**Kick-off: flat bracket for M12 proximity sensors**

Machine builders and maintenance fitters need a simple way to hold an M12 sensor beside a conveyor or fixture, with its axis square to the frame face. Today they cut their own brackets. We will sell a flat bracket alone, bagged, at about 100,000 a year. It is a cheap catalogue item, and cost decides most arguments.

**It must fit**
- Sensor barrel M12 x 1, held by its own two nuts: 17 mm across flats, 4 mm thick, tightened to as much as 10 Nm.
- A flat frame face 40 mm deep, in which the customer drills and taps for M3 or M4 screws. Hole positions are ours to specify.

**Targets**
- Sensor axis at least 25 mm beyond the frame's edge at its farthest setting.
- Adjustment by hand: at least 8 mm towards and away from the frame, and 6 mm along the frame's edge with either screw size.
- A way to lock the setting along the edge positively, not by friction alone.
- Sensor and cable weigh 50 g. Under a 30 g shock along the sensor's axis, the bracket gives less than 0.15 mm at the sensor and does not bend for good.
- No more than 85 mm long and 22 mm wide, as sensors often stand side by side at 25 mm centres.
- It takes up no more than 3 mm of the barrel's thread, because short sensors have little to spare.
- At most 20 g, since some ride on moving fixtures.
- Indoor use among chips and light oil mist, with no wash-down. Edges must not cut fingers or cable.

**Our means**
We are a general maker of machine accessories, with milling, turning, laser cutting, press work, bending and finishing in house or nearby. Moulders, casters, platers and fastener suppliers are within easy reach.

## Design

**What reaches the sensor**

The load is small: 0.05 kg × 30 × 9.81 = 15 N along the sensor's axis. Strength will probably be easy. The gap is harder, because the bracket overhangs the frame and any bending moves the sensing face directly. The 0.15 mm limit will set the thickness.

The nuts load the bracket quite differently. At 10 Nm, an M12 thread pulls about 10 / (0.2 × 0.012) = 4.2 kN. That is a squeeze through the thickness, so whatever lies beside the barrel must be hard enough to take it.

**Where to put the two adjustments**

The sensor has to move 8 mm one way and 6 mm the other. I see three ways to share this out.

The first is a plain round hole for the sensor, with all the movement at the screws. An M4 screw would then need an opening about 12 × 10 mm, and a normal 9 mm washer drops through it.

The second is a sensor slot across the plate, with the screw slots lengthwise. The sensor slot is then 12 + 6 = 18 mm long across the plate. Punching wants about 1.5 thicknesses of metal at each side, or 3 mm in 2 mm sheet, so the plate is 24 mm wide. The limit is 22.

The third turns this round: the sensor slot runs lengthwise and two screw slots run crosswise. The barrel and its rails now set the width. I take this one, with all the slots on the centre line.

**Thickness and material**

I set the width at 19.5 mm. A 12 mm sensor slot leaves two rails of 3.75 mm, and the nut's 17 mm flats lie inside the plate.

For stiffness I take a pessimistic case, with the plate held only at the centre line of the nearer screw, 35.25 mm from the barrel at its farthest setting. The second moments at 2 mm thick are 5 mm⁴ at the rails, 13 mm⁴ in the solid part and 5.67 mm⁴ across the screw slot. In steel the deflection is 15/210,000 × [15.5³/(3 × 5) + (33³ − 15.5³)/(3 × 13) + (35.25³ − 33³)/(3 × 5.67)] = 0.11 mm.

Scaled by the cube of thickness, 1.5 mm steel would give 0.26 mm and fail. The least that passes is about 1.8 mm, so 2 mm is the stock size to use. Going to 3 mm would bring the mass to about 25 g, over the limit.

A moulded bracket in glass-filled nylon, at about 8 GPa, would need 1.8 × (210/8)^(1/3) = 5.3 mm. It may take only 3 mm of thread. Aluminium at 3 mm passes on stiffness and mass, but the plate would have to be 21 mm wide to keep 1.5 thicknesses beside the slot, and it is softer under the nuts. DC01 cold-rolled steel is cheap, flat and easily punched, so I choose that.

The worst bending stress, in the same pessimistic case, is at the nearer screw slot, where 8.5 mm of width remains: 15 × 35.25 / (8.5 × 2²/6) = 93 MPa. I count on 140 MPa yield for DC01.

**Laying out the length**

From the sensor end, 8 mm of metal closes the slot. The nut's corner reaches 3.8 mm past the slot's end, so it stays on the plate. The slot is 21.5 mm long, which gives 21.5 − 12 = 9.5 mm of travel.

Then come 17.5 mm of solid plate before the first screw slot. Three things share it: the nut at its nearest setting, the frame's edge and the screw's washer. With the frame's edge 25 mm from the farthest barrel position, the lower nut clears the edge by 5.7 mm and the 9 mm washer sits 5.75 mm inside it.

The screw slots are 11 × 4.5 mm. They give 7 mm of travel with M4 and 8 mm with M3. M3 needs the large 9 mm washer, because the ordinary 7 mm one leaves little to bear on.

For the positive lock I put two 4 mm round holes midway between the slots, one on each side of the centre line. Once the setting is found, the fitter drills through both for spring pins, which hold the plate's place and its angle. Two thicknesses between openings is a sound punching rule. Half a slot, the web and half a hole then take 2.25 + 4 + 2 = 8.25 mm, so the slots are 16.5 mm apart. The same rule sets the pin holes 8 mm apart, which leaves 3.75 mm of metal outside each, as much as in the rails. The last slot ends 4.8 mm from the plate's end, and the total is 72.8 mm.

**Fits after plating**

The openings are drawn at nominal size, with the play stated as a fit on the finished width. The sensor slot finishes 0.2 to 0.45 mm over 12, so the largest M12 thread, 11.97 mm, passes freely. The screw slots finish 0.05 to 0.3 mm over 4.5. That passes M4, at 3.98 mm at most, with at least 0.57 mm of play. A snugger slot would limit how far the plate can swing when the screws are loose, but it would ask for accurate hole spacing. The pin holes finish 0.02 to 0.12 mm over 4, which suits a 4 mm spring pin: it is wider than its hole until it is driven in.

**Making 100,000 a year**

Laser cutting needs no tool, but it traces about 320 mm of edge on every piece, and this volume will pay for a die. A progressive die costs more, and I estimate that it pays only above about 200,000 a year. I choose a compound die, which pierces every opening and blanks the outline in one stroke. The openings therefore stay true to the outline, and there is no second press operation. The second pin hole costs the die one more punch.

The force is about 317 mm of cut edge × 2 mm × 300 MPa = 190 kN, which suits a small press. At 60 strokes a minute, the year's work is about 28 hours.

The die asks for corners of at least half a thickness, and I give the outline 2 mm radii. It leaves a rollover of about 0.4 mm on the upper edges, which I keep because it softens them. Tumbling takes the burr off the lower edges. Barrel nickel, about 10 microns, follows. The plain through openings drain well and can be checked with plug gauges.

**Fitting it**

We assemble nothing and buy in no parts. The customer drills and taps two holes 16.5 mm apart, on a line square to the frame's edge and the first 10.25 mm from it, and fits the plate loosely. One nut goes on the sensor, the barrel goes through the slot, and the second nut follows. The fitter lines up the sensor, tightens the screws, sets the gap by running the nuts along the barrel, and tightens them with two spanners. To lock the setting, the fitter drills 4 mm through both pin holes into the frame and drives in two 4 mm spring pins, leaving 1 mm standing so that their tapered ends are clear of the plate.

**Check against the brief**

- **Reach:** met. The axis stands 25 mm out with the near washer fully on the frame, and 33.8 mm of plate lies on the 40 mm face.
- **Adjustment:** met, with 9.5 mm lengthwise and 7 mm crosswise with M4, or 8 mm with M3.
- **Positive lock:** met, with two pins. A single pin would fix one point of the plate but not its angle. If the screws loosened while at mid-slot, the plate could turn about it by 15 degrees even at the tightest M4 fit, which is 11 mm at the sensor. With two pins, even if they were only 4 mm across in the widest holes, the sensor could swing no more than 2 × 0.12 / 8 × 43.5 = 1.3 mm from stop to stop. A 15 N side load turns the plate with 15 × 43.5 = 653 Nmm, which puts only 653 / 8 = 82 N on each pin. While the screws are tight, friction holds the plate within that play: two M3 screws at about 2 kN each and a friction of 0.15 resist 300 × 16.5 = 4,950 Nmm.
- **Deflection and yield:** met as a steady 15 N, at 0.11 mm and 93 MPa. A real shock can make the plate ring and add to both, so the shock itself is to be tested.
- **Nut torque:** to be tested. On the rounded upper face I estimate 28 mm² of contact, so 4.2 kN gives about 150 MPa. The nuts may mark the rails.
- **Size:** met, at 72.8 × 19.5 mm.
- **Thread taken:** met, at 2 mm.
- **Mass:** met, at 17 g.
- **Screws:** met with M3 and M4. Slots 4 mm wide would allow M4 only 0.07 mm of error in hole spacing at the tightest fit. Since customers drill their own frames, the slots are 4.5 mm wide, which at the tightest allows 4.55 − 3.98 = 0.57 mm. The price is that the loose plate swings further until it is lined up and tightened. Roughly drilled frames should use M3, which allows 4.55 − 2.98 = 1.57 mm.
- **Corrosion and edges:** nickel suits dry indoor use. Corrosion life and the feel of the tumbled edges are to be tested.
- **Cost:** not costed.

Two limits belong in the instructions. The pin holes take headless pins, not a third screw: they are only 8.25 mm from each slot's centre line, and beside M3 screws, which can sit off centre, there is room for a head no wider than 5 mm. And the bracket is no handle: 40 N on its tip puts 40 × 23.5 / 5 = 188 MPa into the rails, enough to bend them for good.

design.py (build123d, millimetres) builds the pieces and their assembly, and ends with product, the parts list, where each made piece names the folder of its shop programs. Its other words: bodies: what moves as one, the first standing still; order: each copy with the way it comes from, and how far; stands: false if it is held, hung or bolted down; mounted: what a wall, door or bench holds; yearly: how many are made in a year; spec: the ratings, loads, sizes and flows of such a product.

FILE: design.py
"""Flat bracket for an M12 proximity sensor: one stamped, nickel-plated steel plate."""
from build123d import *


# Blank
MATERIAL = "steel DC01"  # grade
LENGTH = 72.8
WIDTH = 19.5
THICKNESS = 2
CORNER_R = 2
ROLLOVER_R = 0.4  # left by the die on every upper edge

# Lengthwise slot for an M12 x 1 sensor barrel (IEC 60947-5-2): 9.5 of adjustment
SENSOR_SLOT_L = 21.5
SENSOR_SLOT_W = 12
END_MARGIN = 8  # metal between the slot and the plate's end
SENSOR_X = END_MARGIN + SENSOR_SLOT_L / 2
BARREL_X = END_MARGIN + SENSOR_SLOT_W / 2  # the barrel at its longest overhang

# Two crosswise slots for M4 screws on ISO 7089 washers, or M3 on large ISO 7093 ones: 7 or 8 of adjustment
SCREW_SLOT_L = 11
SCREW_SLOT_W = 4.5  # leaves play for hand-drilled frames
SCREW_PITCH = 16.5
FIXING_X = 57.5  # midway between the slots
SCREW_XS = (FIXING_X - SCREW_PITCH / 2, FIXING_X + SCREW_PITCH / 2)

# Two holes between them, one on each side of the centre line, for spring pins
HOLE_D = 4
HOLE_SPACING = 8

# Fits: the openings are drawn nominal, and their plated widths finish this much over (least, most)
SENSOR_FIT = (0.2, 0.45)  # an M12 sensor's bracket takes 0.2 to 0.7
SCREW_FIT = (0.05, 0.3)  # screw slots
PIN_FIT = (0.02, 0.12)  # pin holes


def make_plate():
    """The origin lies on the underside, in the middle of the sensor end."""
    with BuildPart() as plate:
        # Blank
        with BuildSketch():
            RectangleRounded(LENGTH, WIDTH, CORNER_R, align=(Align.MIN, Align.CENTER))
        extrude(amount=THICKNESS)

        # Openings: the slots on the centre line, the pin holes beside it
        with BuildSketch():
            with Locations((SENSOR_X, 0)):
                SlotOverall(SENSOR_SLOT_L, SENSOR_SLOT_W)
            with Locations([(x, 0) for x in SCREW_XS]):
                SlotOverall(SCREW_SLOT_L, SCREW_SLOT_W, rotation=90)
            with Locations([(FIXING_X, y) for y in (-HOLE_SPACING / 2, HOLE_SPACING / 2)]):
                Circle(HOLE_D / 2)
        extrude(amount=THICKNESS, mode=Mode.SUBTRACT)

        # Rollover
        fillet(plate.edges().group_by(Axis.Z)[-1], ROLLOVER_R)
    return plate.part


if __name__ == "__main__":
    assembly = Compound(children=[
        Location((0, 0, 0)) * make_plate(),  # Plate-1
    ])

product = {
    "name": "Flat bracket for an M12 proximity sensor",
    "yearly": 100000,
    "pieces": {"Plate": {"folder": "plate", "material": MATERIAL, "finish": "nickel"}},
    "bodies": {"bracket": ["Plate-1"]},
    "order": [{"put": ["Plate-1"]}],
    "stands": False,
    "mounted": ["Plate-1"],  # screwed to a machine's frame
    "spec": {
        "size": [LENGTH, WIDTH, THICKNESS],
        "grams": 17,
        "mates": [["Plate-1", "sensor bracket M12", [BARREL_X, 0, THICKNESS], [0, 0, 1]]],
        # A sensor and cable of 50 grams under a shock of 30 g
        "loads": [{"on": "Plate-1", "newtons": 15, "way": [0, 0, -1], "at": [BARREL_X, 0, THICKNESS]}],
    },
}
